**Hand-over after customer visit: floor-standing column manipulator with servo drive**

The customer overhauls large gearboxes and fits out its own repair bays, 40 a year. It builds its own gripping tools. One operator must lift, float and place heavy parts, swinging the arm by hand.

- Load: 454 kg at the tool face, proof-tested at 125%. The tool stays upright over the whole stroke.
- Lower edge of the tool face: from 1.6 m above the floor or lower, to 2.4 m or higher. Travel at least 1.1 m, at 20 m/min or faster throughout.
- Reach: at least 1.05 m from swing axis to tool face, anywhere in the stroke. Endless swing.
- Room: nothing behind the column beyond 750 mm from the swing axis, nothing above 3.4 m.
- Mass: 650 kg at most, for the site truck.
- Floor: four M20 anchors on a 686 mm square. Floors are uneven.
- Supply: 240 V single phase, 20 A, for a 3 kW drive. 24 V, 2 A for tools.
- Handle: M23 plug, 19 pins, with stop button.
- Safety: the load holds when power fails. Travel must end safely even if the controller has lost its position.
- Place: dry, dusty workshop. Their fitters do repairs with hand tools.

Existing tools fix the face, 152 mm wide. Measured from a central 12 mm dowel:

| Feature | Sideways | Height |
|---|---|---|
| M12 | ±45 | +98 |
| M12 | ±27 | +34 |
| M8 | 0 | −24 |
| 20 mm holes | ±33 | −96 |
| M12 levelling screws | ±50 | −187 |
| 16 mm rod for the tool's hooks, 18 ahead of the face | across | −153 |

Our maker is a steel fabrication and machine shop. None of its machines holds a full-height column, and 40 a year pays for no dies or moulds.

---

**1. What the load asks**

- The load weighs 454 × 9.81 = 4.45 kN.
- At a reach of 1.367 m it tilts the column with 6.1 kN m.
- About the arm's own pivot it makes 5.4 kN m. The arm's weight brings that to an estimated 5.9 kN m.
- The worst events are a start from rest with the proof load, a stalled drive, and a full-speed run into the lower stop.

**2. A parallel arm, not a carriage or a jib**

- A rope on a jib lets the tool tilt.
- A carriage keeps it upright, but needs well over 1.1 m of straight track on a welded column that the shop can't machine.
- Two equal links need only bored pivots, so I take a parallelogram.
- Working ±45°, a 778 mm link would give 1.1 m of travel. But reach would fall to 76 + 550 + 72 = 698 mm at the ends.
- At ±30° a 1219 mm link gives 1219 mm of travel and never less than 1204 mm of reach. 
- The lower pivot stands at 2179 mm. The face's lower edge then runs from 1458 to 2678 mm.

**3. Pull far out, with a chain**

- A gearmotor on the pivot would need the full 5.9 kN m.
- A cylinder with a 0.3 m lever would push with 20 kN.
- A chain from a boom overhead to a point 990 mm out has a lever of 770 to 950 mm. It pulls 6.8 kN at most, about 15° below level.
- Duplex 10B-2 breaks at 44.5 kN, a factor of 6.5. Simplex breaks at about half that, too close to the 17.2 kN of a stalled drive.
- The upper link is an open frame with 134 mm between its bars. The chain passes through it and the 81 mm load cell guard reaches into it; in an overrun upwards the 76 mm boom nose does too.

**4. Motor, worm and brake**

| Case | Working | Available |
|---|---|---|
| Sprocket, 15 teeth | 6.8 kN × 38.2 mm = 260 N m | gearbox 355 N m at 2100 rpm |
| Motor, running | 260 / 30 / 0.78 = 11.1 N m | 14.3 N m at 2000 rpm |
| Motor, from rest | 260 / 30 / 0.49 = 17.7 N m | 28 N m |
| Proof load, from rest | 21.7 N m | 28 N m |
| Gearbox, drive stalled | 28 × 30 × 0.78 = 655 N m | 710 N m peak; its maker must confirm the 0.78 |
| Holding, worm friction ignored | 260 / 30 = 8.7 N m | brake 16 N m |

- At 20°/s the tool rises at 25.5 m/min when level and 22.1 m/min at the ends. The motor turns just under 2500 rpm at most, of its 3000.
- The sprocket shaft gets an outboard flanged bearing.
- The load cell sits in the chain, so the drive can float the load.

**5. Where 925 mm of slack goes**

- The stroke takes in about 925 mm of chain. Hung as a loop it would be 460 mm deep, in a housing 316 mm high.
- The sprocket therefore pushes it along a winding track, where each row of rollers runs between two rails in an 11.5 mm slot.
- An acetal guide holds the chain on the sprocket and a steel blade strips it off.
- A wide last link meets two dowels, so the chain can't run out.

**6. Boom and mast**

- The boom is 178 × 76 × 6 tube in S355. The chain runs inside it, and the hoist at its tail partly balances the arm.
- The idler presses its nose down with up to 7.4 kN. At the foot that gives 7.4 kN × 491 mm / 119 000 mm³ = 31 MPa.
- The cut-away tail is weaker. The chain alone bends it with 6.8 kN × 107 mm / 13 300 mm³ = 55 MPa, and the hoist's weight adds to it. A stalled drive makes it 138 MPa, of 355; weight, notch and fatigue are still to be added.
- Three M12 screws hold the hoist by friction on unpainted faces: the chain asks 8.7 kN of the outer ones, 24 held. A stalled drive asks 22, and the hoist's weight adds to both. That is too near for an assumed friction, so the joint needs dowels or a measured grip. Shims take up the tube's tolerance.
- The mast is two tubes, one behind the other. The front one, 152 × 102 × 8, carries the pivots; the rear one, 152 × 76 × 7, carries cables.

**7. Pivots that can be changed**

- Each pivot is a 20 mm hardened shaft in two bolted flanges, with two composite bushes in the link.
- The lower pivot on the mast takes most, about 6.1 kN at the top of the stroke. On 2 × 20 × 21.5 mm that is 7.1 MPa. A full-speed run onto the buffer puts about 53 × 1046 / 1219 = 45 kN on it; shaft, bushes and seats must be worked out for that.
- Long flange spigots reach to the bushes, which keeps the shaft's bending small.

**8. Column and floor**

- The 273 × 9.5 pipe tilts 0.8 mrad under 6.1 kN m, or 1.1 mm at the tool. A 168 × 7 pipe would give six times that.
- A 25 mm base plate weighs 114 kg. At 40 mm it would add 68 kg and break the mass limit.
- Four M16 screws level the plate on the uneven floor.
- The swing is a bought four-point ball ring. Its worst M12 screw takes 4 × 6.1 / (12 × 0.332) = 6.1 kN.
- The ring's seat must be flat, and the column fits no machine. So the flange is welded to a 330 mm head and milled there. The head is then welded to the post, far from the seat.

**9. Ends of travel**

- The taught limits lie at ±30°. Switches at ±30.5° bar the drive, and one at 31.5° opens the stop circuit without it.
- Below, a polyurethane buffer meets the lower link at 32.5°.
- At full speed with the rated load I estimate 53 kN on it and 235 MPa in the link's 6 mm wall, of 355. Both are still to be tested.

**10. Cables**

- Mains enters behind the post, passes a slip ring on the axis and climbs the rear tube.
- The handle and load cell cables hang in a belly in that tube, cross to the lower link and are clamped in its heel.
- The handle plugs in just behind the end block, so no fixed cable crosses the end pivots.
- The stop button drops safe torque off, contactor and brake through a safety relay.

**Making, at 40 a year**

- Post, mast, boom and links: sawn tube, milled where open, welded. Pivot seats are bored in line after welding.
- Plates, gussets, ribs, lugs and rails: laser-cut S235, but wear steel for the chain's stop plates. Holes that need accuracy are finished after welding.
- Housing: 2 mm DC01, laser-cut and bent.
- Shafts, pins, sleeves and stays: turned; running surfaces hardened and ground.
- Sprockets: C45, turned, milled, hardened and ground.
- Stop block, anchor eye, chain block and pivot flanges: machined from solid steel.
- Chain guide: milled acetal.
- Bought: ball ring, gearbox, motor, drive, chain, load cell, bearings, bushes, buffer, slip ring and switchgear.

**Assembly and service**

1. Bolt the ball ring to the pedestal, then the mast with its switches. Fit the stop block and buffer.
2. Fit the slip ring through the hand hole below the flange.
3. Hang lower link, upper link and end block on their shafts. Each shaft lines up its flanges before they are screwed down.
4. Fit the idler in the boom, and bolt the boom to the mast.
5. Build the hoist on a bench. Slide it into the boom's tail on two bolts, add shims and the third bolt.
6. Wire it, pin the anchor, and feed the chain through the store from behind.
7. Fit pan and side covers, teach the limits and the empty arm's pull, and proof-load.

For service, the motor comes out through a rear door, and a new chain goes in from behind.

**Check against the brief**

The model below doesn't yet have the load arrestor, upper buffer, swing brake, fan filter or tool socket asked for here. All five hold up its release, and must share the 60 kg left under the mass limit.

| Target | Verdict |
|---|---|
| 454 kg | Not shown yet: chain, motor and brake carry it by the sums above, but the windowed mast, the welds and fatigue must be worked out; 125% proof load to be tested |
| Upright tool | Met by equal links; bush play to be tested |
| Face edge 1.6 to 2.4 m, travel 1.1 m | Met: 1.458 to 2.678 m, 1.219 m |
| 20 m/min | Met: 22.1 at the ends |
| Reach 1.05 m | Met: 1.204 m at the ends |
| Endless hand swing | Endless: met, no stop, slip ring. By hand: to be tested with the swing brake |
| 750 mm behind | Met: 671 mm at the side covers |
| Height 3.4 m | Met: 3.05 m working, 3.12 m in an overrun |
| 650 kg | Not shown yet: an estimated 590 kg without the five missing parts; to be weighed with them |
| Floor, tool and handle interfaces | Met: M20 holes on 686 mm, levelling screws, 152 mm face with the listed holes and rod, 19-pin M23 socket |
| 24 V, 2 A for tools | Not met at the tool: the socket is on the hoist, and a powered tool needs its own cable along the arm. That cable must be built into the lower link, with a socket beside the handle's |
| 240 V, 3 kW | Power met: about 2.6 kW at the motor. 20 A not shown: efficiency times power factor must reach 2.6 / 4.8 = 0.54, or the drive needs a mains choke; 20 A and housing temperature to be tested |
| Floating the load | To be tested |
| Holds without power | Met: brake 16 N m against 8.7 |
| Safe ends of travel | Not met at the top, which has no buffer yet. Switches and lower buffer fitted; stopping distance to be tested |
| Hand-tool repair | Met for bolted units; pressed bushes and bearings need a puller, and welded frames go back to the shop |
| Dusty workshop | Not met: the fan blows unfiltered air into the housing. A filter mat must cover its grille, and the housing temperature be tested with it |

**Trade-offs, and what must still change**

- The arm hangs on one chain. If it breaks, the arm falls onto the buffer, which can't absorb a fall from height. A load arrestor on its own rope from boom to lower link must catch it; its size and the jolt on both are to be worked out.
- The chain can't push, so the arm comes down by its own weight, and a landed load could later drop through the slack. The controller therefore stops lowering once the load cell reads less than half the empty arm's pull; how much slack is left after a stop from full speed is to be tested.
- There is no buffer at the top. The stop circuit must halt the arm before the links meet the mast's bare window edges at 34°. A buffer must be added to stop them first, placed and sized for a full-speed run and the stalled drive's 17.2 kN in the chain.
- A cold worm could ask 24.7 of the drive's 28 N m at proof load.
- The swing has no brake, so a column out of plumb lets the arm drift. A friction brake must hold it; its drag is to be worked out, and swinging by hand tested with it.

design.py (build123d, millimetres) builds the pieces and their assembly, and ends with product, the parts list, where each made piece names the folder of its shop programs. Its other words: bodies: what moves as one, the first standing still; joins: how the copies of a body hold; joints: a tree, each at 0 in the pose drawn; loops: pins that close a linkage; couples: gears, screws, belts and cables; followers: pushed along until they touch; cables: drawn only; order: each copy with the way it comes from, and how far; show: about six seconds of the product at work; stands: false if it is held, hung or bolted down; mounted: what a wall, door or bench holds; carries: the load of its use; yearly: how many are made in a year; spec: the ratings, loads, sizes and flows of such a product; drives: what moves each axis; tools: tool points with their payload; unit: two parts of one bought reducer or screw. Part 1 of 4:

FILE: design.py
"""Floor-mounted servo lift arm, 454 kg: pedestal, slewing mast, boom with servo hoist, roller chain and parallelogram."""
import cmath
import math
from functools import cache

from build123d import *


# ---------------------------------------------------------------- Pedestal
BASE, BASE_T = 762, 25
ANCHOR_AT, ANCHOR_D = 343, 22  # holes for M20 floor anchors
LEVEL_X, LEVEL_Y, LEVEL_L, LEVEL_NUT = 279, 340, 90, 8  # M16 levelling screws with thin lock nuts
POST_D, POST_L = 273, 1829  # 10 inch pipe
POST_WALL = 9.5
HEAD_L = 330  # the head is faced with its flange welded on, then butt-welded to the post, far from the seat, and ground flush
GUSSET_H, GUSSET_FOOT, GUSSET_TOP, GUSSET_T = 915, 254, 38, 12
NOTCH_DEEP, NOTCH_L, NOTCH_PITCH, FOOT_NOTCH = 25, 127, 254, 102  # notches set out the stitch welds
INLET_Z, INLET_D, INLET_L, INLET_PROUD, INLET_THREAD = 300, 40, 22, 8, 25  # boss of the mains socket, behind the post
HAND_HOLE, HAND_HOLE_R, HAND_HOLE_Z = (116, 200), 30, -150  # behind the post, below the flange, to the slip ring
POST_LID_ANGLE, POST_LID_H, POST_LID_T, POST_LID_PITCH = 68, 250, 3, 226
FLANGE_D, FLANGE_T = 520, 20
FLANGE_SPIGOT = 5  # centres the slewing ring, whose seat is cut after welding, flat within 0.1
FLANGE_Z = BASE_T + POST_L

# ---------------------------------------------------------------- Swing: flanged four-point ball ring 518 x 304 x 56
RING_OD, RING_ID, RING_H, RING_BODY, RING_LIP = 518, 304, 56, 453, 12
RING_RACE, RING_GAP, RING_DROP, RING_INNER, RING_BALL = 414, 1.5, 10.5, 375, 20  # inside of the ring
RING_SHELF = 16  # tapped flange of the inner ring
OUTER_PCD, OUTER_N, INNER_PCD, INNER_N = 490, 8, 332, 12
RING_Z = FLANGE_Z + FLANGE_T
SLIP_D, SLIP_L, SLIP_FLANGE, SLIP_FLANGE_T, SLIP_PCD = 56, 90, 82, 4, 70  # slip ring
SLIP_SHAFT, SLIP_FLATS, SLIP_LEAD, SLIP_PILOT = 28, 22, 3, 40  # it goes in from below, and its rotor is driven by two flats
TERMINAL, TERMINAL_HOLES, TERMINAL_X = (30, 50, 22), [(0, -32), (0, 32)], -80  # one block on each side of the slip ring
POST_EARTH, POST_EARTH_WAY, EARTH_WAY_D, EARTH_THREAD = (-30, 88), (45, 88), 8, 8  # earth point under a hand hole
SPIGOT_PLAY, WELD_PLAY = 0.3, 0.2

# ---------------------------------------------------------------- Mast
DISC_D, DISC_T = 416, 16
DISC_SPIGOT = 4  # centres the mast in the inner ring, whose seat is cut after welding, flat within 0.1
DRAINS, DRAIN_D = [(-76, 0), (76, 0)], 8  # one under each tube
DISC_SLOT, DISC_SLOT_AT = (90, 46), (-30, 88)  # hand holes to the slip ring
MAST_Z, MAST_L = RING_Z + RING_H + DISC_T, 777
FRONT_X, FRONT_DEEP, FRONT_W, FRONT_R = 76, 102, 152, 14  # front tube; the pivots lie on its middle
REAR_DEEP, REAR_W, REAR_R = 152, 76, 12
FRONT_WALL, REAR_WALL = 8, 7
FRONT_FACE = FRONT_X + FRONT_DEEP / 2
REAR_X = FRONT_X - FRONT_DEEP / 2 - REAR_DEEP / 2
PIVOT_Z, PIVOT_GAP = 2179, 216
WINDOW_W, WINDOW_R = 90, 7
WINDOWS = [(-118, 66), (PIVOT_GAP - 85, PIVOT_GAP + 80)]  # from and to, above the lower pivot; the links meet their top edges at 34 degrees
WAY, WAY_R, WAY_Z, WAY_RIM, WAY_LINER = (36, 96), 10, -38, 3, 1.5  # cable way between the tubes, behind the lower pivot
REAR_WAY = [size + 2 * (WAY_RIM + 2) for size in WAY]
MAST_HOLE, MAST_HOLE_Z, MAST_LID, MAST_LID_T, MAST_LID_PITCH = (44, 120), 130, (52, 156), 5, 138  # hand hole behind the mast
CAP_X0, CAP_X1, CAP_W, CAP_T = -131, 174, 178, 20
CAP_BOLTS = [(x, y) for x in (-108, -20, 153) for y in (-70, 70)]
CAP_DOWELS, CAP_DOWEL_D, CAP_DOWEL_L, CAP_DOWEL_DEEP = [(-100, 0), (152, 0)], 6, 30, 16  # spring pins
CAP_Z = MAST_Z + MAST_L
STOP_ANGLE, STOP_W, STOP_BASE, STOP_SHELF, STOP_KNEE = 32.5, 76, 59, 88, 51  # stop block under the lower link
STOP_FROM, STOP_FACE, STOP_R = 157, 33, 11  # its face, along the link
STOP_SEAT = 40  # seat of the ring screw that holds the block
BUFFER_H, BUFFER_PLATE, BUFFER_BULGE = 36, 5, 3  # its finger is a buffer: polyurethane between two steel plates, with room to bulge
BUFFER_PIN, BUFFER_PIN_L, BUFFER_PIN_PITCH = 8, 12, 56  # two pins locate it, and a set screw holds the far one
STOP_RELIEF = 8  # its heel clears the weld of the mast

# ---------------------------------------------------------------- Boom
BOOM_Z = CAP_Z + 2 * CAP_T
BOOM_H, BOOM_W, BOOM_R, BOOM_X0, BOOM_X1 = 178, 76, 12, -286, 703
BOOM_WALL = 6
TAIL_X, TAIL_Z, TAIL_R = -134, 108, 12  # the tail is cut away over the hoist
CHIN_X, CHIN_Z = 590, 102  # undercut of the nose
TAIL_BOLTS, TAIL_BOLT_Z = [-223 + k * 39 for k in (-1, 0, 1)], 128
TAIL_HOLE, TAIL_BOLT_L = 12.5, 100  # M12 screws at 110 N m hold the hoist by friction on unpainted faces: 8.7 kN asked of the outer ones, 24 held
NOSE_X, NOSE_Z = 665, 120
RIB_XS, RIB_T, RIB_H, RIB_CUT = (-59, 11), 10, 165, 18
PAD_T, PAD_OUTLINE = 8, [(-39, -31), (10, -31), (26, -15), (26, 25), (-39, 25)]
PIN_L, PIN_SLOT_AT, PIN_FLAT = 100, 5, 7  # axle pins of idler and anchor
KEEPER_L, KEEPER_W, KEEPER_T, KEEPER_SCREWS = 24, 38, 5, [(-20, -10), (-20, 10)]

# ---------------------------------------------------------------- Parallelogram
LINK_L, LIFT, STROKE = 1219, 1.7, 30
TUBE, TUBE_R, BAR_W = 76, 8, 51
TUBE_WALL, LOWER_WALL = 5, 6
LOWER_DROP = 12  # the lower tube lies below its pivots
OVERHANG, HEEL_MITRE = 24, 15  # link ends beyond the pivots
FRAME_X0, FRAME_X1, CROSS_T, CROSS_W, CROSS_H, FRAME_W = 283, 1147, 12, 248, 89, 236  # open frame of the upper link
GAP_W = FRAME_W - 2 * BAR_W
ARCH_L, ARCH_HORN, ARCH_T = 77, 3, 8  # plates and liner that round the window's front end
LINK_CAP_W, LINK_CAP_T = 126, 5
ANCHOR_X, ANCHOR_UP, LUG_R, LUG_TOE, LUG_GAP, LUG_T = 990, 74, 22, 62, 40, 12
CELL_WAY_X, GROMMET_HOLE = ANCHOR_X + 50, 12
SOCKET_X, SOCKET_HOLE, SOCKET_PITCH = LINK_L - 45, 20, 22  # the handle plugs in under the lower link, so no fixed cable crosses the end pivot
CLAMP, CLAMP_X, CLAMP_PITCH, CABLE_DROP = (14, 48, 20), -3, 34, 32  # holds both cables in the link's heel, below the sleeve
SHAFT, SHAFT_L = 20, 220
SHAFT_PLAY = 0.04
FLAT_W, FLAT_DEEP = 8, 1  # seats of the set screws
SLEEVE_D, SLEEVE_L, SLEEVE_EDGE = 36, 85, 1.2
BUSH_OD, BUSH_L, BUSH_FLANGE, BUSH_WALL = 23, 21.5, 30, 1.5  # flanged composite bush in an H7 seat
NEEDLE_OD, NEEDLE_L = 26, 20  # HK2020 of idler and anchor
NEEDLE_SEAT = NEEDLE_OD - 0.04
VENT_HOLE, VENT_FROM = 4, 40  # lets the air out of closed tubes as they are welded
HOLDER_D, HOLDER_END, HOLDER_PITCH, HOLDER_T = 46, 20, 50, 10  # two-bolt pivot flanges
HOLDER_SPIGOT, HOLDER_SINK = 32, 6  # the spigot carries the shaft close to its bush, and takes the thrust of the bush's flange
SIDE_PLAY, PIVOT_PLAY = 0.3, 0.8
SPOT_DEEP, SPOT_RIM = 1, 0.5  # spot faces square the flanges to their bores, and are SEAT_W apart whatever the tube measures
SEAT_MOUTH, SEAT_MOUTH_DEEP = HOLDER_SPIGOT + 1, 3.5  # both seats of a pivot are bored in one stroke, which runs out in this wider mouth
SEAT_W = FRONT_W - 2 * SPOT_DEEP
HOLDER_SPIGOT_L = (SEAT_W - SLEEVE_L - PIVOT_PLAY) / 2 - BUSH_WALL

# ---------------------------------------------------------------- Limit switches in the front tube, above and below the rear stub, measured from the upper pivot
LIMIT_TRIPS = {"upper limit": STROKE + 0.5, "final limit": STROKE + 1.5, "lower limit": -STROKE - 0.5}  # degrees of the links
LIMIT_X, LIMIT_Y, LIMIT_BALL, LIMIT_TRIP, LIMIT_TRAVEL = 20, 22, 8, 1.2, 6
LIMIT_D, LIMIT_L, LIMIT_NUT, LIMIT_WAY_Z, LIMIT_WAY_D = 12, 42, 6, 135, 20
BRACKET_T, BRACKET_W, BRACKET_L, BRACKET_LEG, BRACKET_TOP = 3, 68, 75, 30, 80
BRACKET_SCREWS = [(-8, 60), (8, 60)]

# ---------------------------------------------------------------- End block, measured from its lower pivot
BLOCK_BACK, BLOCK_STEP, BLOCK_FACE, BLOCK_LOW, BLOCK_SHOULDER, BLOCK_TOP = -30, 33, 72, -111, 220, 254
FACE_T, DOWEL_SEAT = 15, 11.97
FACE_M12 = [(y, z) for half, z in ((45, 194), (27, 130)) for y in (-half, half)]
FACE_M8, FACE_DOWEL, FACE_BORES, FACE_BORE = (0, 72), (0, 96), [(-33, 0), (33, 0)], 20
JACKS = [(-50, -91), (50, -91)]
TIE_Z, TIE_D, PLUG_ZS, PLUG_D = 143, 25, (85, -88), 14
EAR_X0, EAR_X1, EAR_H, EAR_T, ROD_X, ROD_Z, ROD_D = 3, 108, 36, 20, 90, -57, 16
ROD_HOLE = ROD_D + 0.5
INSIDE_W = FRONT_W - 2 * FRONT_WALL

# ---------------------------------------------------------------- Chain ISO 606 10B-2, sprockets and anchor
PITCH, ROLLER, ROW, CHAIN_PIN, CHAIN_W = 15.875, 10.16, 8.295, 5.08, 36.2
CHAIN_B1, CHAIN_B2, PLATE_H, PLATE_WAIST, PLATE_T, MIDDLE_T = 9.65, 13.28, 14.7, 11.8, 1.6, 3.2
TOOTH_W, TOOTH_EASE = 9, 1
DRIVE_WHEEL, IDLER_WHEEL = (15, 83, 56), (13, 73, 45)  # teeth, tip and hub diameter
IDLER_W, DRIVE_HUB = 60, 24  # the idler floats on its axle, and the chain keeps it in line
DRIVE_R, IDLER_R = (PITCH / 2 / math.sin(math.pi / wheel[0]) for wheel in (DRIVE_WHEEL, IDLER_WHEEL))
EYE_TOP, EYE_NECK = 42, 28
JAM_GAP = 12  # takes a full M12 nut and its spanner, 8 thick; one nut is jammed on the eye, the other on the chain block
CELL_X, CELL_Y, CELL_H, STUD_IN = 66, 70, 50, 13
GUARD_T, GUARD_GAP, GUARD_LEG, GUARD_SKIRT = 4, 1.5, 52, 22
GUARD_SCREW_Y, GUARD_SCREW_DROP, GUARD_THREAD = 20, 21, 8  # two screws hold the guard by its rear leg
CLEVIS_X, CLEVIS_H, TONGUE_W, TONGUE_T, TONGUE_SLIT, TONGUE_L, TONGUE_PIN, PIN_HOLE = 26, 30, 29.6, 15, 4, 20, 12, 5.1  # chain block
CELL_Z = EYE_TOP + JAM_GAP
CLEVIS_Z = CELL_Z + CELL_H + GUARD_T + JAM_GAP

# ---------------------------------------------------------------- Hoist housing
HOIST_X, HOIST_Z, HOIST_L, HOIST_H, HOIST_W = -372, 2711, 462, 316, 368
SHEET, BEND_R = 2, 2
TOP_W, WALL_W = 312, 362
COVER_H, COVER_BULGE, COVER_FLANGE = HOIST_H - 2 * SHEET - 1, 273, 50
COVER_SCREW_Y, COVER_SCREW_Z = 150, 136
TAB_H, TAB_GAP, TAB_PLAY = 32, 8, 0.5  # tabs of the side covers
LIP_FROM, LIP_L, LIP_W, LIP_ANGLE = 3, 10, 22, 25  # a lip leads each tab in
VENT_D, VENT_PITCH, VENT_Y, VENT_Z, VENT_GRID = 6, 20, 80, -19, (5, 10)
SERVICE_AT, SERVICE_D = (110, -98), 16
MOUTH, MOUTH_Z = (44, 44), 90  # the chain enters here
ENTRY, ENTRY_Z, SPOUT_L, SPOUT_PLAY = (46, 18), -19, 24, 2  # the cables leave far below it, through a grommet that grips them and reaches into the mast
ENTRY_WAYS = {"mains": (13, 0, 10), "handle": (2.5, 0, 8), "cell": (-5.5, 0, 5), "earth": (-17, 0, 4),  # y, z, diameter
              **{name: (-11.5, 4.5 * (1 - k), 3) for k, name in enumerate(LIMIT_TRIPS)}}
STUD_D, HOOD_STUD, PAN_STUD, HATCH_STUD, DOOR_STUD, COVER_STUD = 4, (-55, 127), (49, -70), (-24, 112), (48, 36), 34  # earth studs
HATCH_X, HATCH_L, HATCH_Y, HATCH_SCREW_Y, HATCH_PITCH = -24, 358, 73, 85, 169
HATCH_HOLE, HATCH_HOLE_Y = (320, 48), 120
TOP_SCREW_X, TOP_TAB_Y = -323, -103
PAN_LIP, PAN_LIP_W, PAN_SCREW_Z, PAN_SCREW_YS = 24, 236, 16, (-100, 100)  # its screws are behind and below, where a key reaches them
FAN, FAN_T, FAN_PITCH, FAN_AT, GRILLE_D = 120, 25, 105, (-45, -20), 8  # it blows in at the back, and the air leaves by the vents
DOOR, DOOR_AT, DOOR_RIM, DOOR_SCREWS = (136, 168), (100, -31), (12, 14), [(45, 61), (155, 61), (100, -123)]  # the motor is drawn out here
RESISTOR, RESISTOR_Z, RESISTOR_PITCH, RESISTOR_STAND, RESISTOR_WAY_Y = (215, 60, 30), 101, 244, 10, -152  # outside the rear wall
RESISTOR_STUD_Y, RESISTOR_STUD_OUT, RESISTOR_STUD_L = -95, 34, 8  # its earth stud hangs below it
CLINCH = {5: (6.4, 8.7, 2), 6: (8.7, 11, 4)}  # shank, body, height

# ---------------------------------------------------------------- Hoist frame and drive, measured from the output shaft
OUT_X, OUT_Z = -248, 2754
PLATE, FRAME_GAP = 10, 40
FRAME_HALF = FRAME_GAP / 2 + PLATE
SHIM_T, SHIM_H = BOOM_W / 2 - BOOM_WALL - FRAME_HALF, 36  # 1, 1.5, 2, 2.5 or 3 thick, to suit the boom's tube
PLATE_X0, PLATE_X1 = -212, 99
PLATE_LOW, PLATE_TOP = (HOIST_Z + s * (HOIST_H / 2 - SHEET) - OUT_Z for s in (-1, 1))
MOUNT_X, MOUNT_Z, MOUNT_L, MOUNT_H = TAIL_BOLTS[1] - OUT_X, BOOM_Z + TAIL_BOLT_Z - OUT_Z, 118, 30
MOUNT_BOLTS = [x - TAIL_BOLTS[1] for x in TAIL_BOLTS]
MOUNT_SCREWS, MOUNT_THREAD = [x / 2 for x in MOUNT_BOLTS[::2]], 14
STAY_D, STAY_BORE = 16, 8.5
FOOT_SCREWS = (-150, 68)
CABLE_NOTCH = (62, -83, -41)  # from x, between two heights
GREASE_AT, GREASE_D = (76, 58), 20  # the chain is greased here
GEAR_SPIGOT, GEAR_PCD, GEAR_N, GEAR_THREAD, GEAR_BOSS = 110, 130, 8, 18, 160  # size 90 worm gearbox
GEAR_BOX, GEAR_R, GEAR_W, GEAR_STAND = 206, 50, 130, 5
WORM_DROP, WORM_D, WORM_RATIO, WORM_END, INPUT_X = 90, 44, 30, 86, -130
OUT_D, OUT_NECK, KEY_W, KEY_H, KEY_L, KEY_DEEP, KEY_Y = 35, 42, 10, 8, 50, 5, -4  # DIN 6885 key
MOTOR, MOTOR_L, MOTOR_SPIGOT, MOTOR_PCD, MOTOR_SHAFT, MOTOR_FLANGE = 130, 155, 110, 145, 22, 12  # frame 130 servo motor
BRAKE_L, ENCODER_L = 40, 20
MOTOR_Y = FRAME_HALF + GEAR_STAND + GEAR_W / 2
UNIT_L, UNIT_W, UNIT_PITCH, UNIT_T, UNIT_H, UNIT_MID, UNIT_SEAT, UNIT_RIM, UNIT_B, UNIT_SHORT = 117, 92, 92, 15, 34, 19, 72, 46.8, 42.9, 17.5  # UCF207
UNIT_GRUBS = (180, 60)
DRIVE_TAIL, UNIT_LOCK = FRAME_HALF + UNIT_MID - UNIT_SHORT, UNIT_MID - UNIT_SHORT + UNIT_B - 6
GUIDE_IN, GUIDE_OUT, GUIDE_T, GUIDE_PCD, GUIDE_TO, GUIDE_SINK = 47, 80, 39, 132, 215, 7.2
GUIDE_MOUTH, GUIDE_FLARE = 24, 12  # its arc starts where the chain meets the sprocket, after a flared mouth
GUIDE_ANGLES, LIMITER_D, LIMITER_L = (90, 135, 180), 8, 32  # the screws clamp steel sleeves, not the acetal
STRIPPER_T, STRIPPER_R, STRIPPER_TIP, STRIPPER_EDGE = 4, 28.5, (10, 28.2), (45, 28.8)  # along the leaving chain, and out toward it
STRIPPER_SCREWS, STRIPPER_W, STRIPPER_SLEEVE = [(72, 0), (88, 0)], 16, (FRAME_GAP - STRIPPER_T) / 2
PANEL_T, PANEL_X0, PANEL_X1, PANEL_LOW, PANEL_TOP = 5, -322, -66, -187, 75
PANEL_SCREWS = [(-84, -170), (-84, 20), (-186, 65)]
PANEL_TAB_W, PANEL_TAB_REACH = 36, 84
DRIVE_AT, CONTACTOR_AT, BREAKER_AT, RELAY_AT, SUPPLY_AT = (-150, -60), (-296, 10), (-252, 10), (-218, 10), (-268, -122)
REGEN_AT, EARTH_AT = (-265, -130), (-56, -135)
DRIVE_HOLES = [(x, y) for x in (-35, 35) for y in (-108, 108)]
CONTACTOR_HOLES, BREAKER_HOLES, RELAY_HOLES = [(-15, -44), (15, 44)], [(0, -48), (0, 48)], [(0, -55), (0, 55)]
SUPPLY_HOLES = [(x, y) for x in (-38.5, 38.5) for y in (-52.5, 52.5)]
EARTH_HOLES, EARTH_WAYS, EARTH_H = [(0, -47), (0, 47)], 10, 16
REGEN_HOLES = [(-46, 0), (46, 0)]
BOARD_AT, BOARD_L, BOARD_W, BOARD_T, STANDOFF = (24, -138), 140, 88, 1.6, 10
BOARD_PLUGS = {"supply": (-48, 34), "fan": (-29, 34), "tool": (-16, 34), "handle": (18, 34), "limit": (51, 34), "thermostat": (-61, 6), "contactor": (-48, -14), "brake": (-22, -14),
               "relay": (-30, -34), "drive": (20, -34), "cell": (50, -34), "final limit": (17, 9)}
BOARD_HOLES = [(x * (BOARD_L / 2 - 5), y * (BOARD_W / 2 - 5)) for x in (-1, 1) for y in (-1, 1)]

# ---------------------------------------------------------------- Chain store between the frame plates, measured from the output shaft
# The sprocket pushes the slack along a winding track: each row of rollers runs between an inner and an outer rail, so the chain can neither heap nor kink.
# The track is open at the back, where a new chain is fed in, its stop link last.
LEAVE_ANGLE, STORE_LOW, STORE_TOP, STORE_X, STORE_BEND, STORE_FOLD = 315, -184, 97, -94, 40, 22.5
STORE_FINGERS = [STORE_X - k * STORE_FOLD for k in (1, 3)]  # middles between its three upright runs
RAIL_T, RAIL_SLOT, RAIL_SPACER, RAIL_SPACER_D, RAIL_HOLE, RAIL_CLEAR = 5, 11.5, 10, 10, 6.4, 2
RAIL_FLARE, RAIL_BACK, RAIL_TOP_X = 18, -112, -66
RAIL_SCREWS = [(57, -84), (84, STORE_LOW), (STORE_FINGERS[0], -178), (STORE_FINGERS[0], STORE_TOP - STORE_FOLD), (-203, 55),  # outer rails
               (-20, -95), (STORE_FINGERS[1], STORE_LOW + STORE_FOLD), (STORE_FINGERS[1], 90), (-76, 95)]  # inner rails
STAYS = [(86, 26), (STORE_FINGERS[0], 50), (STORE_FINGERS[1], -135), (33, -144)]  # a slack chain lies on the first
CHAIN_LINKS = 140  # with the arm on its buffer, the stop link is still three pitches from the gate
GATE_AT, GATE_W, GATE_D, GATE_HOLE = 80, 27, 10, 10.5  # two dowels beside the track let the chain pass, and stall the drive on the stop link's shoulders
END_T, END_W, END_R, END_SHOULDER, END_PINS, PIN_PRESS = 3, 36, 12, 4, (5, 10), 0.02  # stop link: one pin in the chain's last bushes, one between the rails

# ---------------------------------------------------------------- Standard fasteners
THREAD = {3: 0.5, 4: 0.7, 5: 0.8, 6: 1, 8: 1.25, 10: 1.5, 12: 1.75, 16: 2}
CLEAR = {3: 3.4, 4: 4.5, 5: 5.5, 6: 6.6, 8: 9, 10: 11, 12: 13.5, 16: 18}
CAP_HEAD = {3: (5.5, 2.5), 4: (7, 3), 5: (8.5, 4), 6: (10, 5), 8: (13, 6), 12: (18, 10), 16: (24, 14)}  # head, key
BUTTON_HEAD = {4: (7.6, 2.2, 2.5), 5: (9.5, 2.75, 3), 6: (10.5, 3.3, 4)}  # head, height, key
HEXAGON = {4: (7, 2.8, 3.2), 5: (8, 3.5, 4.7), 12: (18, 7.5, 10.8), 16: (24, 10, 14.8)}  # flats, head, nut
SUNK_HEAD, HEAD_ROOM = {8: 17.92, 10: 22.4}, 11  # countersinks for ISO 10642, counterbore for ISO 4762 M6

ON = (Align.CENTER, Align.CENTER, Align.MIN)
UNDER = (Align.CENTER, Align.CENTER, Align.MAX)
CUT = Mode.SUBTRACT
XP, XN, YP, YN, ZP, ZN = (1, 0, 0), (-1, 0, 0), (0, 1, 0), (0, -1, 0), (0, 0, 1), (0, 0, -1)


def polar(r, degrees):
    return r * math.cos(math.radians(degrees)), r * math.sin(math.radians(degrees))


def circle_of(pcd, count, first=0.0):
    return [polar(pcd / 2, first + k * 360 / count) for k in range(count)]


def square_of(x, y):
    return [(-x, -y), (x, -y), (x, y), (-x, y)]


def shifted(points, by):
    return [(x + by[0], y + by[1]) for x, y in points]


def facing(point, way):
    """A place whose z points that way."""
    return Location(Plane(point, x_dir=YP if way[0] else XP, z_dir=way))


def upright(x, y, z):
    """A place for a plate that stands along the arm: its thickness runs from y toward the viewer."""
    return facing((x, y, z), YN)


def holes(points, d):
    """Round holes in the sketch that is open."""
    with Locations(*points):
        Circle(d / 2, mode=CUT)


def drill(points, way, d, depth):
    """Holes from those points into the part that is open."""
    with Locations(*[facing(p, way) for p in points]):
        Cylinder(d / 2, depth, align=ON, mode=CUT)


def tap(points, way, d, depth):
    """Blind threads, drilled three pitches deeper."""
    drill(points, way, d, depth)
    drill(points, way, round(d - THREAD[d] - 0.01, 1), depth + 3 * THREAD[d])


def box_section(w, h, wall, r, plane):
    with BuildSketch(plane) as section:
        RectangleRounded(w, h, r)
        RectangleRounded(w - 2 * wall, h - 2 * wall, r - wall, mode=CUT)
    return section.sketch


def turned(*profile):
    """Half section (radius, z) to revolve about z."""
    with BuildSketch(Plane.XZ) as half:
        with BuildLine():
            Polyline(*profile, close=True)
        make_face()
    return half.sketch


def bush_profile(od, bore, z0, z1, edge):
    r, b = od / 2, bore / 2
    return [(b + edge, z0), (r - edge, z0), (r, z0 + edge), (r, z1 - edge), (r - edge, z1), (b + edge, z1), (b, z1 - edge), (b, z0 + edge)]


def rod_profile(d, z0, z1, edge):
    return [(0, z0), (d / 2 - edge, z0), (d / 2, z0 + edge), (d / 2, z1 - edge), (d / 2 - edge, z1), (0, z1)]


def channel(plane, width, left, right, t, r):
    """Section of bent sheet: its outside lies on y = 0, its legs rise to left and right; a leg of 0 is left off."""
    with BuildSketch(plane) as section:
        high = 2 * max(left, right) + 4 * (r + t)
        with Locations((0, high / 2)):
            RectangleRounded(width, high, r + t)
            RectangleRounded(width - 2 * t, high - 2 * t, r, mode=CUT)
        for side, leg in ((-1, left), (1, right)):
            with Locations((side * width / 2, leg)):
                Rectangle(2 * (r + t), high, align=(Align.CENTER, Align.MIN), mode=CUT)
        with Locations((0, high - t)):
            Rectangle(width, 2 * t, mode=CUT)
    return section.sketch


# ---------------------------------------------------------------- The chain's way, as x + iz
def heading(degrees):
    return cmath.rect(1, math.radians(degrees))


def angle_of(c):
    return math.degrees(cmath.phase(c)) % 360


PIVOT = complex(FRONT_X, PIVOT_Z)
END_PIVOT = PIVOT + LINK_L * heading(LIFT)
ANCHOR = PIVOT + complex(ANCHOR_X, ANCHOR_UP) * heading(LIFT)
NOSE, OUT = complex(NOSE_X, BOOM_Z + NOSE_Z), complex(OUT_X, OUT_Z)
SPAN_ANGLE = angle_of(NOSE - ANCHOR) - math.degrees(math.asin(IDLER_R / abs(NOSE - ANCHOR)))
SPAN_FROM = CLEVIS_Z + CLEVIS_H + TONGUE_PIN
SPAN_L = math.sqrt(abs(NOSE - ANCHOR) ** 2 - IDLER_R ** 2) - SPAN_FROM
RUN_ANGLE = angle_of(OUT - NOSE) - math.degrees(math.asin((DRIVE_R - IDLER_R) / abs(OUT - NOSE)))
RUN_L = math.sqrt(abs(OUT - NOSE) ** 2 - (DRIVE_R - IDLER_R) ** 2)


def arc(r, degrees):
    """A stretch of the way: (length, degrees turned)."""
    return r * math.radians(abs(degrees)), degrees


def walk(way, p, a, s):
    """Point and direction that far along those stretches, which start from p at the angle a."""
    for length, turn in way:
        part = min(s, length)
        bent = turn * part / length
        p += heading(a + bent / 2) * (2 * length / math.radians(turn) * math.sin(math.radians(bent / 2)) if turn else part)
        a, s = a + bent, s - part
    return p, a


STORE_FROM = DRIVE_R * heading(LEAVE_ANGLE - 90)
FIRST_BEND = STORE_BEND * (heading(LEAVE_ANGLE - 90) - 1j)  # from its start to its end
LEAVE_L = (STORE_LOW - (STORE_FROM + FIRST_BEND).imag) / heading(LEAVE_ANGLE).imag
FOLD_L = STORE_TOP - STORE_LOW - 2 * STORE_FOLD
STORE_WAY = [(LEAVE_L, 0), arc(STORE_BEND, 180 - LEAVE_ANGLE), ((STORE_FROM + LEAVE_L * heading(LEAVE_ANGLE) + FIRST_BEND).real - STORE_X - STORE_BEND, 0),
             arc(STORE_BEND, -90), (FOLD_L + STORE_FOLD - STORE_BEND, 0), arc(STORE_FOLD, 180), (FOLD_L, 0), arc(STORE_FOLD, -180), (FOLD_L, 0),
             arc(STORE_FOLD, 90), (STORE_X - 5 * STORE_FOLD - PLATE_X0, 0)]
CHAIN_WAY = [(SPAN_L, 0), arc(IDLER_R, RUN_ANGLE - SPAN_ANGLE), (RUN_L, 0), arc(DRIVE_R, LEAVE_ANGLE - RUN_ANGLE), *STORE_WAY]


def store_point(s, left=0):
    """That far along the store's track and to the left of it, from the output shaft."""
    p, a = walk(STORE_WAY, STORE_FROM, LEAVE_ANGLE, s)
    p += left * heading(a + 90)
    return p.real, p.imag


@cache
def chain_pins():
    """Every pin, a pitch from the last; the chain starts with an outer link and ends with an inner one, and the stop link follows."""
    def point(s):
        return walk(CHAIN_WAY, ANCHOR + SPAN_FROM * heading(SPAN_ANGLE), SPAN_ANGLE, s)[0]

    pins, s = [point(0)], 0
    for _ in range(CHAIN_LINKS + 1):
        low, high = s + 0.9 * PITCH, s + 1.5 * PITCH
        for _ in range(30):
            s = (low + high) / 2
            low, high = (s, high) if abs(point(s) - pins[-1]) < PITCH else (low, s)
        pins.append(point(s))
    return pins


def seated(centre, r):
    """Direction of a roller that lies in the sprocket about that centre."""
    return angle_of(min(chain_pins(), key=lambda p: abs(abs(p - centre) - r)) - centre)


SPAN_LINKS = int((SPAN_L - 2 * PITCH) / PITCH) // 2 * 2
GATE = [store_point(GATE_AT, s * GATE_W / 2) for s in (-1, 1)]


# ================================================================ Pedestal
def make_base_plate():
    with BuildPart() as plate:
        with BuildSketch():
            RectangleRounded(BASE, BASE, 3)
            holes(square_of(ANCHOR_AT, ANCHOR_AT), ANCHOR_D)
            holes(square_of(LEVEL_X, LEVEL_Y), 16)
        extrude(amount=BASE_T)
    return plate.part


POST_LID_ZS = [s * POST_LID_PITCH / 2 for s in (-1, 1)]


def post_pipe():
    with BuildSketch() as section:
        Circle(POST_D / 2)
        Circle(POST_D / 2 - POST_WALL, mode=CUT)
    return section.sketch


def make_post():
    with BuildPart() as post:
        extrude(post_pipe(), POST_L - HEAD_L)
        drill([(-POST_D / 2 - 1, 0, INLET_Z)], XP, INLET_D, 3 * POST_WALL)
    return post.part


def make_post_head():
    """It hangs from z = 0, the flange's underside."""
    with BuildPart() as head:
        extrude(post_pipe(), -HEAD_L)
        with BuildSketch(Plane.YZ):
            with Locations((0, HAND_HOLE_Z)):
                RectangleRounded(*HAND_HOLE, HAND_HOLE_R)
        extrude(amount=-POST_D, mode=CUT)
        drill([(-POST_D / 2 - 1, 0, HAND_HOLE_Z + z) for z in POST_LID_ZS], XP, 6, 2 * POST_WALL)
    return head.part


def make_post_lid():
    """Its arc starts at -y."""
    middle = POST_LID_ANGLE / 2 - 90
    with BuildPart() as lid:
        with BuildSketch():
            Circle(POST_D / 2 + POST_LID_T)
            Circle(POST_D / 2, mode=CUT)
            Polygon((0, 0), (0, -POST_D), polar(POST_D, POST_LID_ANGLE - 90), align=None, mode=Mode.INTERSECT)
        extrude(amount=POST_LID_H / 2, both=True)
        with Locations(*[Rot(0, 0, middle) * facing((0, 0, z), XP) for z in POST_LID_ZS]):
            Cylinder(CLEAR[6] / 2, POST_D, align=ON, mode=CUT)
    return lid.part


def make_gusset():
    with BuildPart() as gusset:
        with BuildSketch():
            Polygon((0, 0), (GUSSET_FOOT, 0), (GUSSET_TOP, GUSSET_H), (0, GUSSET_H), align=None)
            with Locations(*[(0, 1.5 * NOTCH_L + k * NOTCH_PITCH) for k in range(3)]):
                RectangleRounded(2 * NOTCH_DEEP, NOTCH_L, GUSSET_T / 2, mode=CUT)
            with Locations((GUSSET_FOOT / 2, 0)):
                RectangleRounded(FOOT_NOTCH, 2 * NOTCH_DEEP, GUSSET_T / 2, mode=CUT)
        extrude(amount=GUSSET_T)
    return gusset.part


def make_inlet_boss():  # tapped M25 x 1.5
    with BuildPart() as boss:
        r = (INLET_D - WELD_PLAY) / 2
        revolve(turned((INLET_THREAD / 2, -INLET_L), (r, -INLET_L), (r, -0.5), (r - 0.5, 0), (INLET_THREAD / 2, 0)))
    return boss.part


OUTER_HOLES, INNER_HOLES = circle_of(OUTER_PCD, OUTER_N, 180 / OUTER_N), circle_of(INNER_PCD, INNER_N)
FLANGE_SPIGOT_D, DISC_SPIGOT_D = RING_RACE + RING_GAP - SPIGOT_PLAY, RING_ID - SPIGOT_PLAY


def make_post_flange():
    with BuildPart() as flange:
        Cylinder(FLANGE_D / 2, FLANGE_T, align=ON)
        Cylinder(FLANGE_SPIGOT_D / 2, FLANGE_T + FLANGE_SPIGOT, align=ON)
        with BuildSketch():
            with Locations(*OUTER_HOLES):
                Circle(CLEAR[16] / 2)
            Circle(SLIP_PILOT / 2 + 0.3)
            with Locations(*circle_of(SLIP_PCD, 3)):
                Circle(5 / 2)
            with Locations(POST_EARTH_WAY):
                Circle(EARTH_WAY_D / 2)
        extrude(amount=FLANGE_T + FLANGE_SPIGOT, mode=CUT)
        tap([(*POST_EARTH, FLANGE_T + FLANGE_SPIGOT)], ZN, 4, EARTH_THREAD)
        tap([(TERMINAL_X + x, y, 0) for x, y in TERMINAL_HOLES], ZP, 4, EARTH_THREAD)
    return flange.part


def make_slewing_ring_outer():
    bore, top = (RING_RACE + RING_GAP) / 2, RING_H - RING_DROP
    with BuildPart() as ring:
        revolve(turned((bore + 1, 0), (RING_OD / 2, 0), (RING_OD / 2, RING_LIP), (RING_BODY / 2 + 2, RING_LIP), (RING_BODY / 2, RING_LIP + 2),
                       (RING_BODY / 2, top - 1.5), (RING_BODY / 2 - 1.5, top), (bore, top), (bore, 1)))
        with Locations((0, 0, RING_H / 2)):
            Torus(RING_RACE / 2, RING_BALL / 2 + 0.3, mode=CUT)
        drill([(*p, 0) for p in OUTER_HOLES], ZP, CLEAR[16], RING_LIP)
        with Locations(facing((1 - RING_BODY / 2, 0, RING_H / 2), XN)):  # grease nipple
            Cylinder(5, 4, align=ON)
            Cylinder(3, 11, align=ON)
    return ring.part


def make_slewing_ring_inner():
    rim, shelf = (RING_RACE - RING_GAP) / 2, RING_H - RING_SHELF
    with BuildPart() as ring:
        revolve(turned((RING_INNER / 2, RING_DROP), (rim, RING_DROP), (rim, RING_H), (RING_ID / 2 + 1, RING_H), (RING_ID / 2, RING_H - 1),
                       (RING_ID / 2, shelf), (RING_INNER / 2, shelf)))
        with Locations((0, 0, RING_H / 2)):
            with PolarLocations(RING_RACE / 2, 36):
                Sphere(RING_BALL / 2, rotation=(0, 0, 180))
        drill([(*p, shelf) for p in INNER_HOLES], ZP, 12, RING_SHELF)
    return ring.part


FLANGE_TOP, SLIP_TOP = FLANGE_Z + FLANGE_T + FLANGE_SPIGOT, MAST_Z - FLANGE_Z


def make_slip_ring_stator():
    with BuildPart() as stator:
        Cylinder(SLIP_D / 2, SLIP_L, align=UNDER)
        Cylinder(SLIP_FLANGE / 2, SLIP_FLANGE_T, align=UNDER)
        revolve(turned(*rod_profile(SLIP_PILOT, -SLIP_FLANGE_T, SLIP_FLANGE_T, 1)))
        drill([(0, 0, SLIP_FLANGE_T)], ZN, SLIP_SHAFT + 0.1, SLIP_L - 10)
        drill([(0, 0, -10)], ZN, SLIP_D - 12, SLIP_L - 30)
        drill([(*p, 0) for p in circle_of(SLIP_PCD, 3)], ZN, CLEAR[5], SLIP_FLANGE_T)
    return stator.part


def make_slip_ring_rotor():
    with BuildPart() as rotor:
        revolve(turned(*rod_profile(SLIP_SHAFT, SLIP_FLANGE_T + 10.1 - SLIP_L, SLIP_TOP, 2 * SLIP_LEAD)))
        with Locations((0, 0, -10.1)):  # drum of the rings
            Cylinder(SLIP_D / 2 - 7, SLIP_L - 30.2, align=UNDER)
        with Locations(*[(0, s * SLIP_FLATS, SLIP_TOP) for s in (-1, 1)]):
            Box(SLIP_SHAFT, SLIP_FLATS, DISC_T + DISC_SPIGOT + 4, align=UNDER, mode=CUT)
    return rotor.part


def make_mains_terminal():
    w, long, high = TERMINAL
    with BuildPart() as block:
        extrude(foot_plate(w, long + 24, TERMINAL_HOLES), FOOT)
        Box(*TERMINAL, align=ON)
        drill([(x, y, high) for x in (-9, 0, 9) for y in (-10, 10)], ZN, 6, 4)
    return block.part


def make_mains_socket():
    with BuildPart() as socket:
        Cylinder(INLET_THREAD / 2, 14, align=UNDER)
        with BuildSketch():
            RegularPolygon(15, 6, major_radius=False)
        extrude(amount=6)
        Cylinder(14, 24, align=ON)
        drill([(0, 0, 24)], ZN, 23, 15)
        with Locations(*[(*p, 9) for p in circle_of(12, 3)]):
            Cylinder(1.5, 11, align=ON)
    return socket.part


# ================================================================ Mast and boom
def make_foot_disc():
    with BuildPart() as disc:
        Cylinder(DISC_D / 2, DISC_T, align=ON)
        Cylinder(DISC_SPIGOT_D / 2, DISC_SPIGOT, align=UNDER)
        with BuildSketch(Plane.XY.offset(-DISC_SPIGOT)):
            Circle(SLIP_SHAFT / 2 + 0.5)
            Rectangle(2 * SLIP_SHAFT, SLIP_FLATS + 0.6, mode=Mode.INTERSECT)
            with Locations(*[(DISC_SLOT_AT[0], s * DISC_SLOT_AT[1]) for s in (-1, 1)]):
                RectangleRounded(*DISC_SLOT, 10)
            with Locations(*DRAINS):
                Circle(DRAIN_D / 2)
            with Locations(*INNER_HOLES):
                Circle(CLEAR[12] / 2)
        extrude(amount=DISC_T + DISC_SPIGOT, mode=CUT)
    return disc.part


MAST_PIVOTS = [PIVOT_Z - MAST_Z + k * PIVOT_GAP for k in (0, 1)]
HOLDER_SCREWS = [(0, -HOLDER_PITCH / 2), (0, HOLDER_PITCH / 2)]
MAST_LID_SCREWS = [(0, -MAST_LID_PITCH / 2), (0, MAST_LID_PITCH / 2)]
LIMIT_WAYS = [MAST_PIVOTS[1] + s * LIMIT_WAY_Z for s in (1, -1)]
BRACKET_THREADS = [(y, MAST_PIVOTS[1] + s * z) for s in (1, -1) for y, z in BRACKET_SCREWS]
SPOUT_HOLE, SPOUT_Z = [size + 2 * SPOUT_PLAY for size in ENTRY], HOIST_Z + ENTRY_Z - MAST_Z


def make_mast_front_tube():
    with BuildPart() as tube:
        extrude(box_section(FRONT_DEEP, FRONT_W, FRONT_WALL, FRONT_R, Plane.XY), MAST_L)
        with BuildSketch(Plane.YZ):
            for low, high in WINDOWS:
                with Locations((0, MAST_PIVOTS[0] + (low + high) / 2)):
                    RectangleRounded(WINDOW_W, high - low, WINDOW_R)
        extrude(amount=FRONT_DEEP, mode=CUT)
        drill([(0, -FRONT_W / 2, z) for z in MAST_PIVOTS], YP, HOLDER_SPIGOT, FRONT_W)
        drill([(0, -FRONT_W / 2, z + dz) for z in MAST_PIVOTS for _, dz in HOLDER_SCREWS], YP, 6, FRONT_W)
        with BuildSketch(Plane.YZ):
            with Locations((0, MAST_PIVOTS[0] + WAY_Z)):
                RectangleRounded(*WAY, WAY_R)
        extrude(amount=-FRONT_DEEP, mode=CUT)
        drill([(0, 0, z) for z in LIMIT_WAYS], XN, GROMMET_HOLE, FRONT_DEEP)
        drill([(0, *p) for p in BRACKET_THREADS], XN, 5, FRONT_DEEP)
        for x, y, z in [(0, s * FRONT_W / 2, z) for s in (-1, 1) for z in MAST_PIVOTS]:
            extrude(upright(x, y, z) * holder_outline(SPOT_RIM), SPOT_DEEP, both=True, mode=CUT)
            drill([(x, y - SEAT_MOUTH_DEEP, z)], YP, SEAT_MOUTH, 2 * SEAT_MOUTH_DEEP)
    return tube.part


def make_mast_rear_tube():
    with BuildPart() as tube:
        extrude(box_section(REAR_DEEP, REAR_W, REAR_WALL, REAR_R, Plane.XY), MAST_L)
        with BuildSketch(Plane.YZ):
            with Locations((0, MAST_PIVOTS[0] + WAY_Z)):
                RectangleRounded(*REAR_WAY, WAY_R)
            with Locations(*[(0, z) for z in LIMIT_WAYS]):
                Circle(LIMIT_WAY_D / 2)
        extrude(amount=REAR_DEEP, mode=CUT)
        with BuildSketch(Plane.YZ):
            with Locations((0, MAST_HOLE_Z)):
                RectangleRounded(*MAST_HOLE, WAY_R)
            with Locations(*shifted(MAST_LID_SCREWS, (0, MAST_HOLE_Z))):
                Circle(5 / 2)
            with Locations((0, SPOUT_Z)):
                RectangleRounded(*SPOUT_HOLE, WAY_R)
        extrude(amount=-REAR_DEEP, mode=CUT)
    return tube.part


def make_mast_lid():
    with BuildPart() as lid:
        with BuildSketch():
            RectangleRounded(*MAST_LID, 3)
            holes(MAST_LID_SCREWS, CLEAR[5])
            holes(TERMINAL_HOLES, 4)
        extrude(amount=MAST_LID_T)
    return lid.part


def make_way_liner():
    with BuildPart() as liner:
        for z, t, rim in ((-FRONT_WALL - WAY_LINER, WAY_LINER, WAY_RIM / 2), (-FRONT_WALL, FRONT_WALL, 0), (0, WAY_LINER, WAY_RIM)):
            with BuildSketch(Plane.XY.offset(z)):
                for grown, mode in ((rim, Mode.ADD), (-WAY_LINER, CUT)):
                    RectangleRounded(*[size + 2 * grown for size in WAY], WAY_R + grown, mode=mode)
            extrude(amount=t)
    return liner.part


BRACKET_HOLES = [(FRONT_DEEP / 2 - FRONT_WALL + LIMIT_X, s * LIMIT_Y) for s in (-1, 1)]


def make_limit_bracket():
    """Its top lies on z = 0 and its leg on x = 0."""
    with BuildPart() as bracket:
        long = BRACKET_L + 2 * BRACKET_T
        extrude(channel(Plane((long / 2, 0, 0), XP, YP), long, BRACKET_LEG, 0, BRACKET_T, BRACKET_T), BRACKET_W / 2, both=True)
        drill([(*p, 0) for p in BRACKET_HOLES], ZN, LIMIT_D + 0.5, BRACKET_T)
        drill([(0, y, z - BRACKET_TOP) for y, z in BRACKET_SCREWS], XP, CLEAR[5], BRACKET_T)
    return bracket.part


def make_limit_switch_case():
    """z = 0 is the middle of the plunger's ball, at rest."""
    with BuildPart() as case:
        revolve(turned(*rod_profile(LIMIT_D, LIMIT_TRAVEL, LIMIT_TRAVEL + LIMIT_L, 0.6)))
        drill([(0, 0, 0)], ZP, LIMIT_BALL + 0.1, 14)
        drill([(0, 0, 14)], ZP, LIMIT_BALL + 2, 2 + LIMIT_TRAVEL)
    return case.part


def make_limit_switch_plunger():
    with BuildPart() as plunger:
        Sphere(LIMIT_BALL / 2)
        Cylinder(LIMIT_BALL / 2, 16, align=ON)
        with Locations((0, 0, 14)):
            Cylinder(LIMIT_BALL / 2 + 0.9, 2, align=ON)
    return plunger.part

def make_cap_plate():
    """Cap of the mast and foot of the boom."""
    with BuildPart() as plate:
        with BuildSketch():
            with Locations(((CAP_X0 + CAP_X1) / 2, 0)):
                RectangleRounded(CAP_X1 - CAP_X0, CAP_W, 3)
            holes(CAP_BOLTS, CLEAR[12])
        extrude(amount=CAP_T)
        drill([(*p, CAP_T) for p in CAP_DOWELS], ZN, CAP_DOWEL_D, CAP_DOWEL_DEEP)
        with Locations(*[(*p, CAP_T - CAP_DOWEL_DEEP) for p in CAP_DOWELS]):  # the drill's point
            Cone(0, CAP_DOWEL_D / 2, 0.3 * CAP_DOWEL_D, align=UNDER, mode=CUT)
    return plate.part


def stop_point(along, below):
    """A point under the lower link as it lies on its stop, from the foot of the mast's front face."""
    p = PIVOT + complex(along, -LOWER_DROP - TUBE / 2 - below) * heading(-STOP_ANGLE) - complex(FRONT_FACE, MAST_Z)
    return p.real, p.imag


STOP_SCREW_X = INNER_PCD / 2 - FRONT_FACE
STOP_HEEL, STOP_TOE = stop_point(STOP_FROM - BUFFER_BULGE, BUFFER_H), stop_point(STOP_FROM + STOP_FACE, BUFFER_H)  # the buffer's seat
STOP_ROOT = (STOP_HEEL[0] + (STOP_SHELF - STOP_HEEL[1]) * math.tan(math.radians(STOP_ANGLE)), STOP_SHELF)
STOP_UP = (*polar(1, 90 - STOP_ANGLE), 0)
BUFFER_AT, BUFFER_GRIP = stop_point(STOP_FROM + STOP_FACE / 2, BUFFER_H), stop_point(STOP_FROM + STOP_FACE / 2, BUFFER_H + 0.6 * BUFFER_PIN_L)
BUFFER_PINS = [(STOP_W + s * BUFFER_PIN_PITCH) / 2 for s in (-1, 1)]  # from the block's far side


def stop_outline(*notch):
    with BuildSketch() as side:
        Polygon((0, STOP_RELIEF), (STOP_RELIEF, 0), (STOP_BASE, 0), (STOP_BASE, STOP_KNEE), STOP_TOE, *notch, STOP_ROOT, (0, STOP_SHELF), align=None)
        fillet(side.vertices().sort_by_distance((STOP_BASE, STOP_KNEE, 0))[0], STOP_R)
    return side.sketch


def make_stop_block():
    with BuildPart() as block:
        extrude(stop_outline(STOP_HEEL), STOP_W)
        drill([(STOP_SCREW_X, 0, STOP_W / 2)], YP, CLEAR[12], STOP_SEAT)
        drill([(STOP_SCREW_X, STOP_SEAT, STOP_W / 2)], YP, 20, STOP_SHELF)
        with Locations(*[Location(Plane((*BUFFER_AT, z), ZP, STOP_UP)) for z in BUFFER_PINS]):
            Cylinder(BUFFER_PIN / 2 + 0.15, BUFFER_PIN_L + 2, align=UNDER, mode=CUT)
        drill([(*BUFFER_GRIP, 0)], ZP, 5, BUFFER_PINS[0])
    return block.part


def make_stop_buffer():
    """The upper plate leads the load into the side walls of the link."""
    with BuildPart() as buffer:
        Box(STOP_FACE, STOP_W, BUFFER_H, align=ON)
        chamfer(buffer.edges().group_by(Axis.Z)[-1], BUFFER_PLATE / 5)
        with Locations(*[(0, y - STOP_W / 2, 0) for y in BUFFER_PINS]):
            Cylinder(BUFFER_PIN / 2, BUFFER_PIN_L, align=UNDER)
    return buffer.part


def make_boom():
    with BuildPart() as boom:
        extrude(box_section(BOOM_W, BOOM_H, BOOM_WALL, BOOM_R, Plane((BOOM_X0, 0, BOOM_H / 2), YP, XP)), BOOM_X1 - BOOM_X0)
        with BuildSketch(Plane.XZ):
            with Locations((BOOM_X0, 0)):
                RectangleRounded(2 * (TAIL_X - BOOM_X0), 2 * TAIL_Z, TAIL_R)
            Polygon((CHIN_X, 0), (BOOM_X1, 0), (BOOM_X1, CHIN_Z), align=None)
            with Locations(*[(x, TAIL_BOLT_Z) for x in TAIL_BOLTS]):
                Circle(TAIL_HOLE / 2)
            with Locations((NOSE_X, NOSE_Z)):
                Circle(SHAFT / 2)
        extrude(amount=BOOM_W, both=True, mode=CUT)
    return boom.part


def make_boom_rib():
    wide = (CAP_W - BOOM_W) / 2
    with BuildPart() as rib:
        with BuildSketch():
            Polygon((0, 0), (wide, 0), (wide, RIB_H - RIB_CUT), (wide - RIB_CUT, RIB_H), (0, RIB_H), align=None)
        extrude(amount=RIB_T)
    return rib.part


def make_axle_pad():
    with BuildPart() as pad:
        with BuildSketch():
            Polygon(*PAD_OUTLINE, align=None)
            holes([(0, 0)], SHAFT)
            holes(KEEPER_SCREWS, 6)
        extrude(amount=PAD_T)
    return pad.part


def make_axle_pin():
    """z = 0 is the face that the keeper lies on."""
    top = KEEPER_T + PIN_SLOT_AT
    with BuildPart() as pin:
        revolve(turned(*rod_profile(SHAFT - SHAFT_PLAY, top - PIN_L, top, 1)))
        with Locations((-PIN_FLAT - SHAFT / 2, 0, KEEPER_T / 2)):
            Box(SHAFT, SHAFT, KEEPER_T + 0.4, mode=CUT)
    return pin.part


def make_keeper():
    with BuildPart() as keeper:
        with BuildSketch():
            with Locations((-PIN_FLAT - 0.2 - KEEPER_L / 2, 0)):
                RectangleRounded(KEEPER_L, KEEPER_W, 2)
            holes(KEEPER_SCREWS, CLEAR[6])
        extrude(amount=KEEPER_T)
    return keeper.part


# ================================================================ Links
LINK_UNDER = -TUBE / 2 - LOWER_DROP
SOCKET_SCREWS = square_of(SOCKET_PITCH / 2, SOCKET_PITCH / 2)
CLAMP_SCREWS = [(0, -CLAMP_PITCH / 2), (0, CLAMP_PITCH / 2)]


def make_lower_link():
    lean = math.tan(math.radians(HEEL_MITRE))
    with BuildPart() as link:
        extrude(box_section(TUBE, TUBE, LOWER_WALL, TUBE_R, Plane((LINK_L + OVERHANG, 0, -LOWER_DROP), YP, XP)), -LINK_L - 2 * OVERHANG - TUBE)
        with BuildSketch(Plane.XZ):
            Polygon((-OVERHANG + TUBE * lean, -TUBE), (-OVERHANG - TUBE * lean, TUBE), (-2 * TUBE, TUBE), (-2 * TUBE, -TUBE), align=None)
            with Locations((0, 0), (LINK_L, 0)):
                Circle(SLEEVE_D / 2)
        extrude(amount=TUBE, both=True, mode=CUT)
        drill([(CELL_WAY_X, 0, TUBE / 2 - LOWER_DROP)], ZN, GROMMET_HOLE, LOWER_WALL)
        drill([(SOCKET_X, 0, LINK_UNDER)], ZP, SOCKET_HOLE, LOWER_WALL)
        drill([(SOCKET_X + x, y, LINK_UNDER) for x, y in SOCKET_SCREWS], ZP, 3, LOWER_WALL)
        drill([(CLAMP_X + x, y, LINK_UNDER) for x, y in CLAMP_SCREWS], ZP, CLEAR[4], LOWER_WALL)
    return link.part


def make_cable_clamp():
    with BuildPart() as clamp:
        Box(*CLAMP, align=ON)
        for y, _, d in (ENTRY_WAYS["handle"], ENTRY_WAYS["cell"]):
            drill([(-CLAMP[0], y, -CABLE_DROP - LINK_UNDER - LOWER_WALL)], XP, d, 2 * CLAMP[0])
        drill([(*p, 0) for p in CLAMP_SCREWS], ZP, 4, CLAMP[2])
    return clamp.part


REAR_STUB_L, FRONT_STUB_L, BAR_L = FRAME_X0, LINK_L - FRAME_X1, FRAME_X1 - FRAME_X0 - 2 * CROSS_T


def stub(length):
    """End of the upper link, from its pivot to the cross plate."""
    with BuildPart() as tube:
        extrude(box_section(TUBE, TUBE, TUBE_WALL, TUBE_R, Plane.YZ.offset(-OVERHANG)), length + OVERHANG)
        drill([(0, -TUBE / 2, 0)], YP, SLEEVE_D, TUBE)
        drill([(VENT_FROM, 0, -TUBE / 2)], ZP, VENT_HOLE, TUBE_WALL)
    return tube.part


def make_rear_stub():
    return stub(REAR_STUB_L)


def make_front_stub():
    return stub(FRONT_STUB_L)


def frame_bar(length):
    with BuildPart() as bar:
        extrude(box_section(BAR_W, TUBE, TUBE_WALL, TUBE_R, Plane.YZ), length)
        drill([(VENT_FROM, 0, -TUBE / 2)], ZP, VENT_HOLE, TUBE_WALL)
    return bar.part


def make_side_bar():
    return frame_bar(BAR_L)


def make_cross_bar():
    return frame_bar(GAP_W)


def make_cross_plate():
    with BuildPart() as plate:
        with BuildSketch():
            RectangleRounded(CROSS_W, CROSS_H, 3)
        extrude(amount=CROSS_T)
    return plate.part


ARCH_R = GAP_W / 2 - ARCH_HORN


def make_window_liner():
    with BuildPart() as liner:
        with BuildSketch():
            Circle(GAP_W / 2)
            Circle(ARCH_R, mode=CUT)
            Rectangle(GAP_W, GAP_W, align=(Align.MAX, Align.CENTER), mode=CUT)
        extrude(amount=TUBE / 2 - ARCH_T, both=True)
    return liner.part


def make_window_plate():
    with BuildPart() as plate:
        with BuildSketch():
            Rectangle(ARCH_L, GAP_W, align=(Align.MAX, Align.CENTER))
            holes([(-ARCH_L, 0)], 2 * ARCH_R)
        extrude(amount=ARCH_T)
    return plate.part


def make_link_cap():
    with BuildPart() as cap:
        with BuildSketch():
            RectangleRounded(LINK_CAP_W, TUBE, 3)
        extrude(amount=LINK_CAP_T)
    return cap.part


LUG_FOOT = TUBE / 2 - LOWER_DROP - ANCHOR_UP
LUG_SCREWS = [(-y, x) for x, y in KEEPER_SCREWS]


def make_chain_lug():
    touch = math.degrees(math.atan2(LUG_FOOT, LUG_TOE) + math.acos(LUG_R / math.hypot(LUG_TOE, LUG_FOOT)))
    with BuildPart() as lug:
        with BuildSketch():
            with BuildLine():
                Polyline((-LUG_R, 0), (-LUG_R, LUG_FOOT), (LUG_TOE, LUG_FOOT), polar(LUG_R, touch))
                ThreePointArc(polar(LUG_R, touch), polar(LUG_R, 120), (-LUG_R, 0))
            make_face()
            holes([(0, 0)], SHAFT)
            holes(LUG_SCREWS, 6)
        extrude(amount=LUG_T)
    return lug.part


def make_pivot_sleeve():
    with BuildPart() as sleeve:
        revolve(turned(*bush_profile(SLEEVE_D - WELD_PLAY, BUSH_OD, -SLEEVE_L / 2, SLEEVE_L / 2, SLEEVE_EDGE)))
    return sleeve.part


def make_pivot_bush():
    """Its flange seats on z = 0."""
    r, bore, end = BUSH_OD / 2, SHAFT / 2, BUSH_WALL - BUSH_L
    with BuildPart() as bush:
        revolve(turned((bore, end), (r - 0.2, end), (r, end + 0.6), (r, 0), (BUSH_FLANGE / 2, 0), (BUSH_FLANGE / 2, BUSH_WALL), (bore + 1, BUSH_WALL), (bore, BUSH_WALL - 1)))
    return bush.part


def make_needle_bearing():
    with BuildPart() as bearing:
        revolve(turned(*bush_profile(NEEDLE_OD, SHAFT, -NEEDLE_L / 2, NEEDLE_L / 2, 0.5)))
    return bearing.part


FLAT_X, FLAT_ZS = SHAFT / 2 - FLAT_DEEP, [s * (SEAT_W + HOLDER_T) / 2 for s in (-1, 1)]


def make_pivot_shaft():
    with BuildPart() as shaft:
        revolve(turned(*rod_profile(SHAFT - SHAFT_PLAY, -SHAFT_L / 2, SHAFT_L / 2, 1)))
        with Locations(*[(FLAT_X + SHAFT / 2, 0, z) for z in FLAT_ZS]):
            Box(SHAFT, SHAFT, FLAT_W, mode=CUT)
    return shaft.part
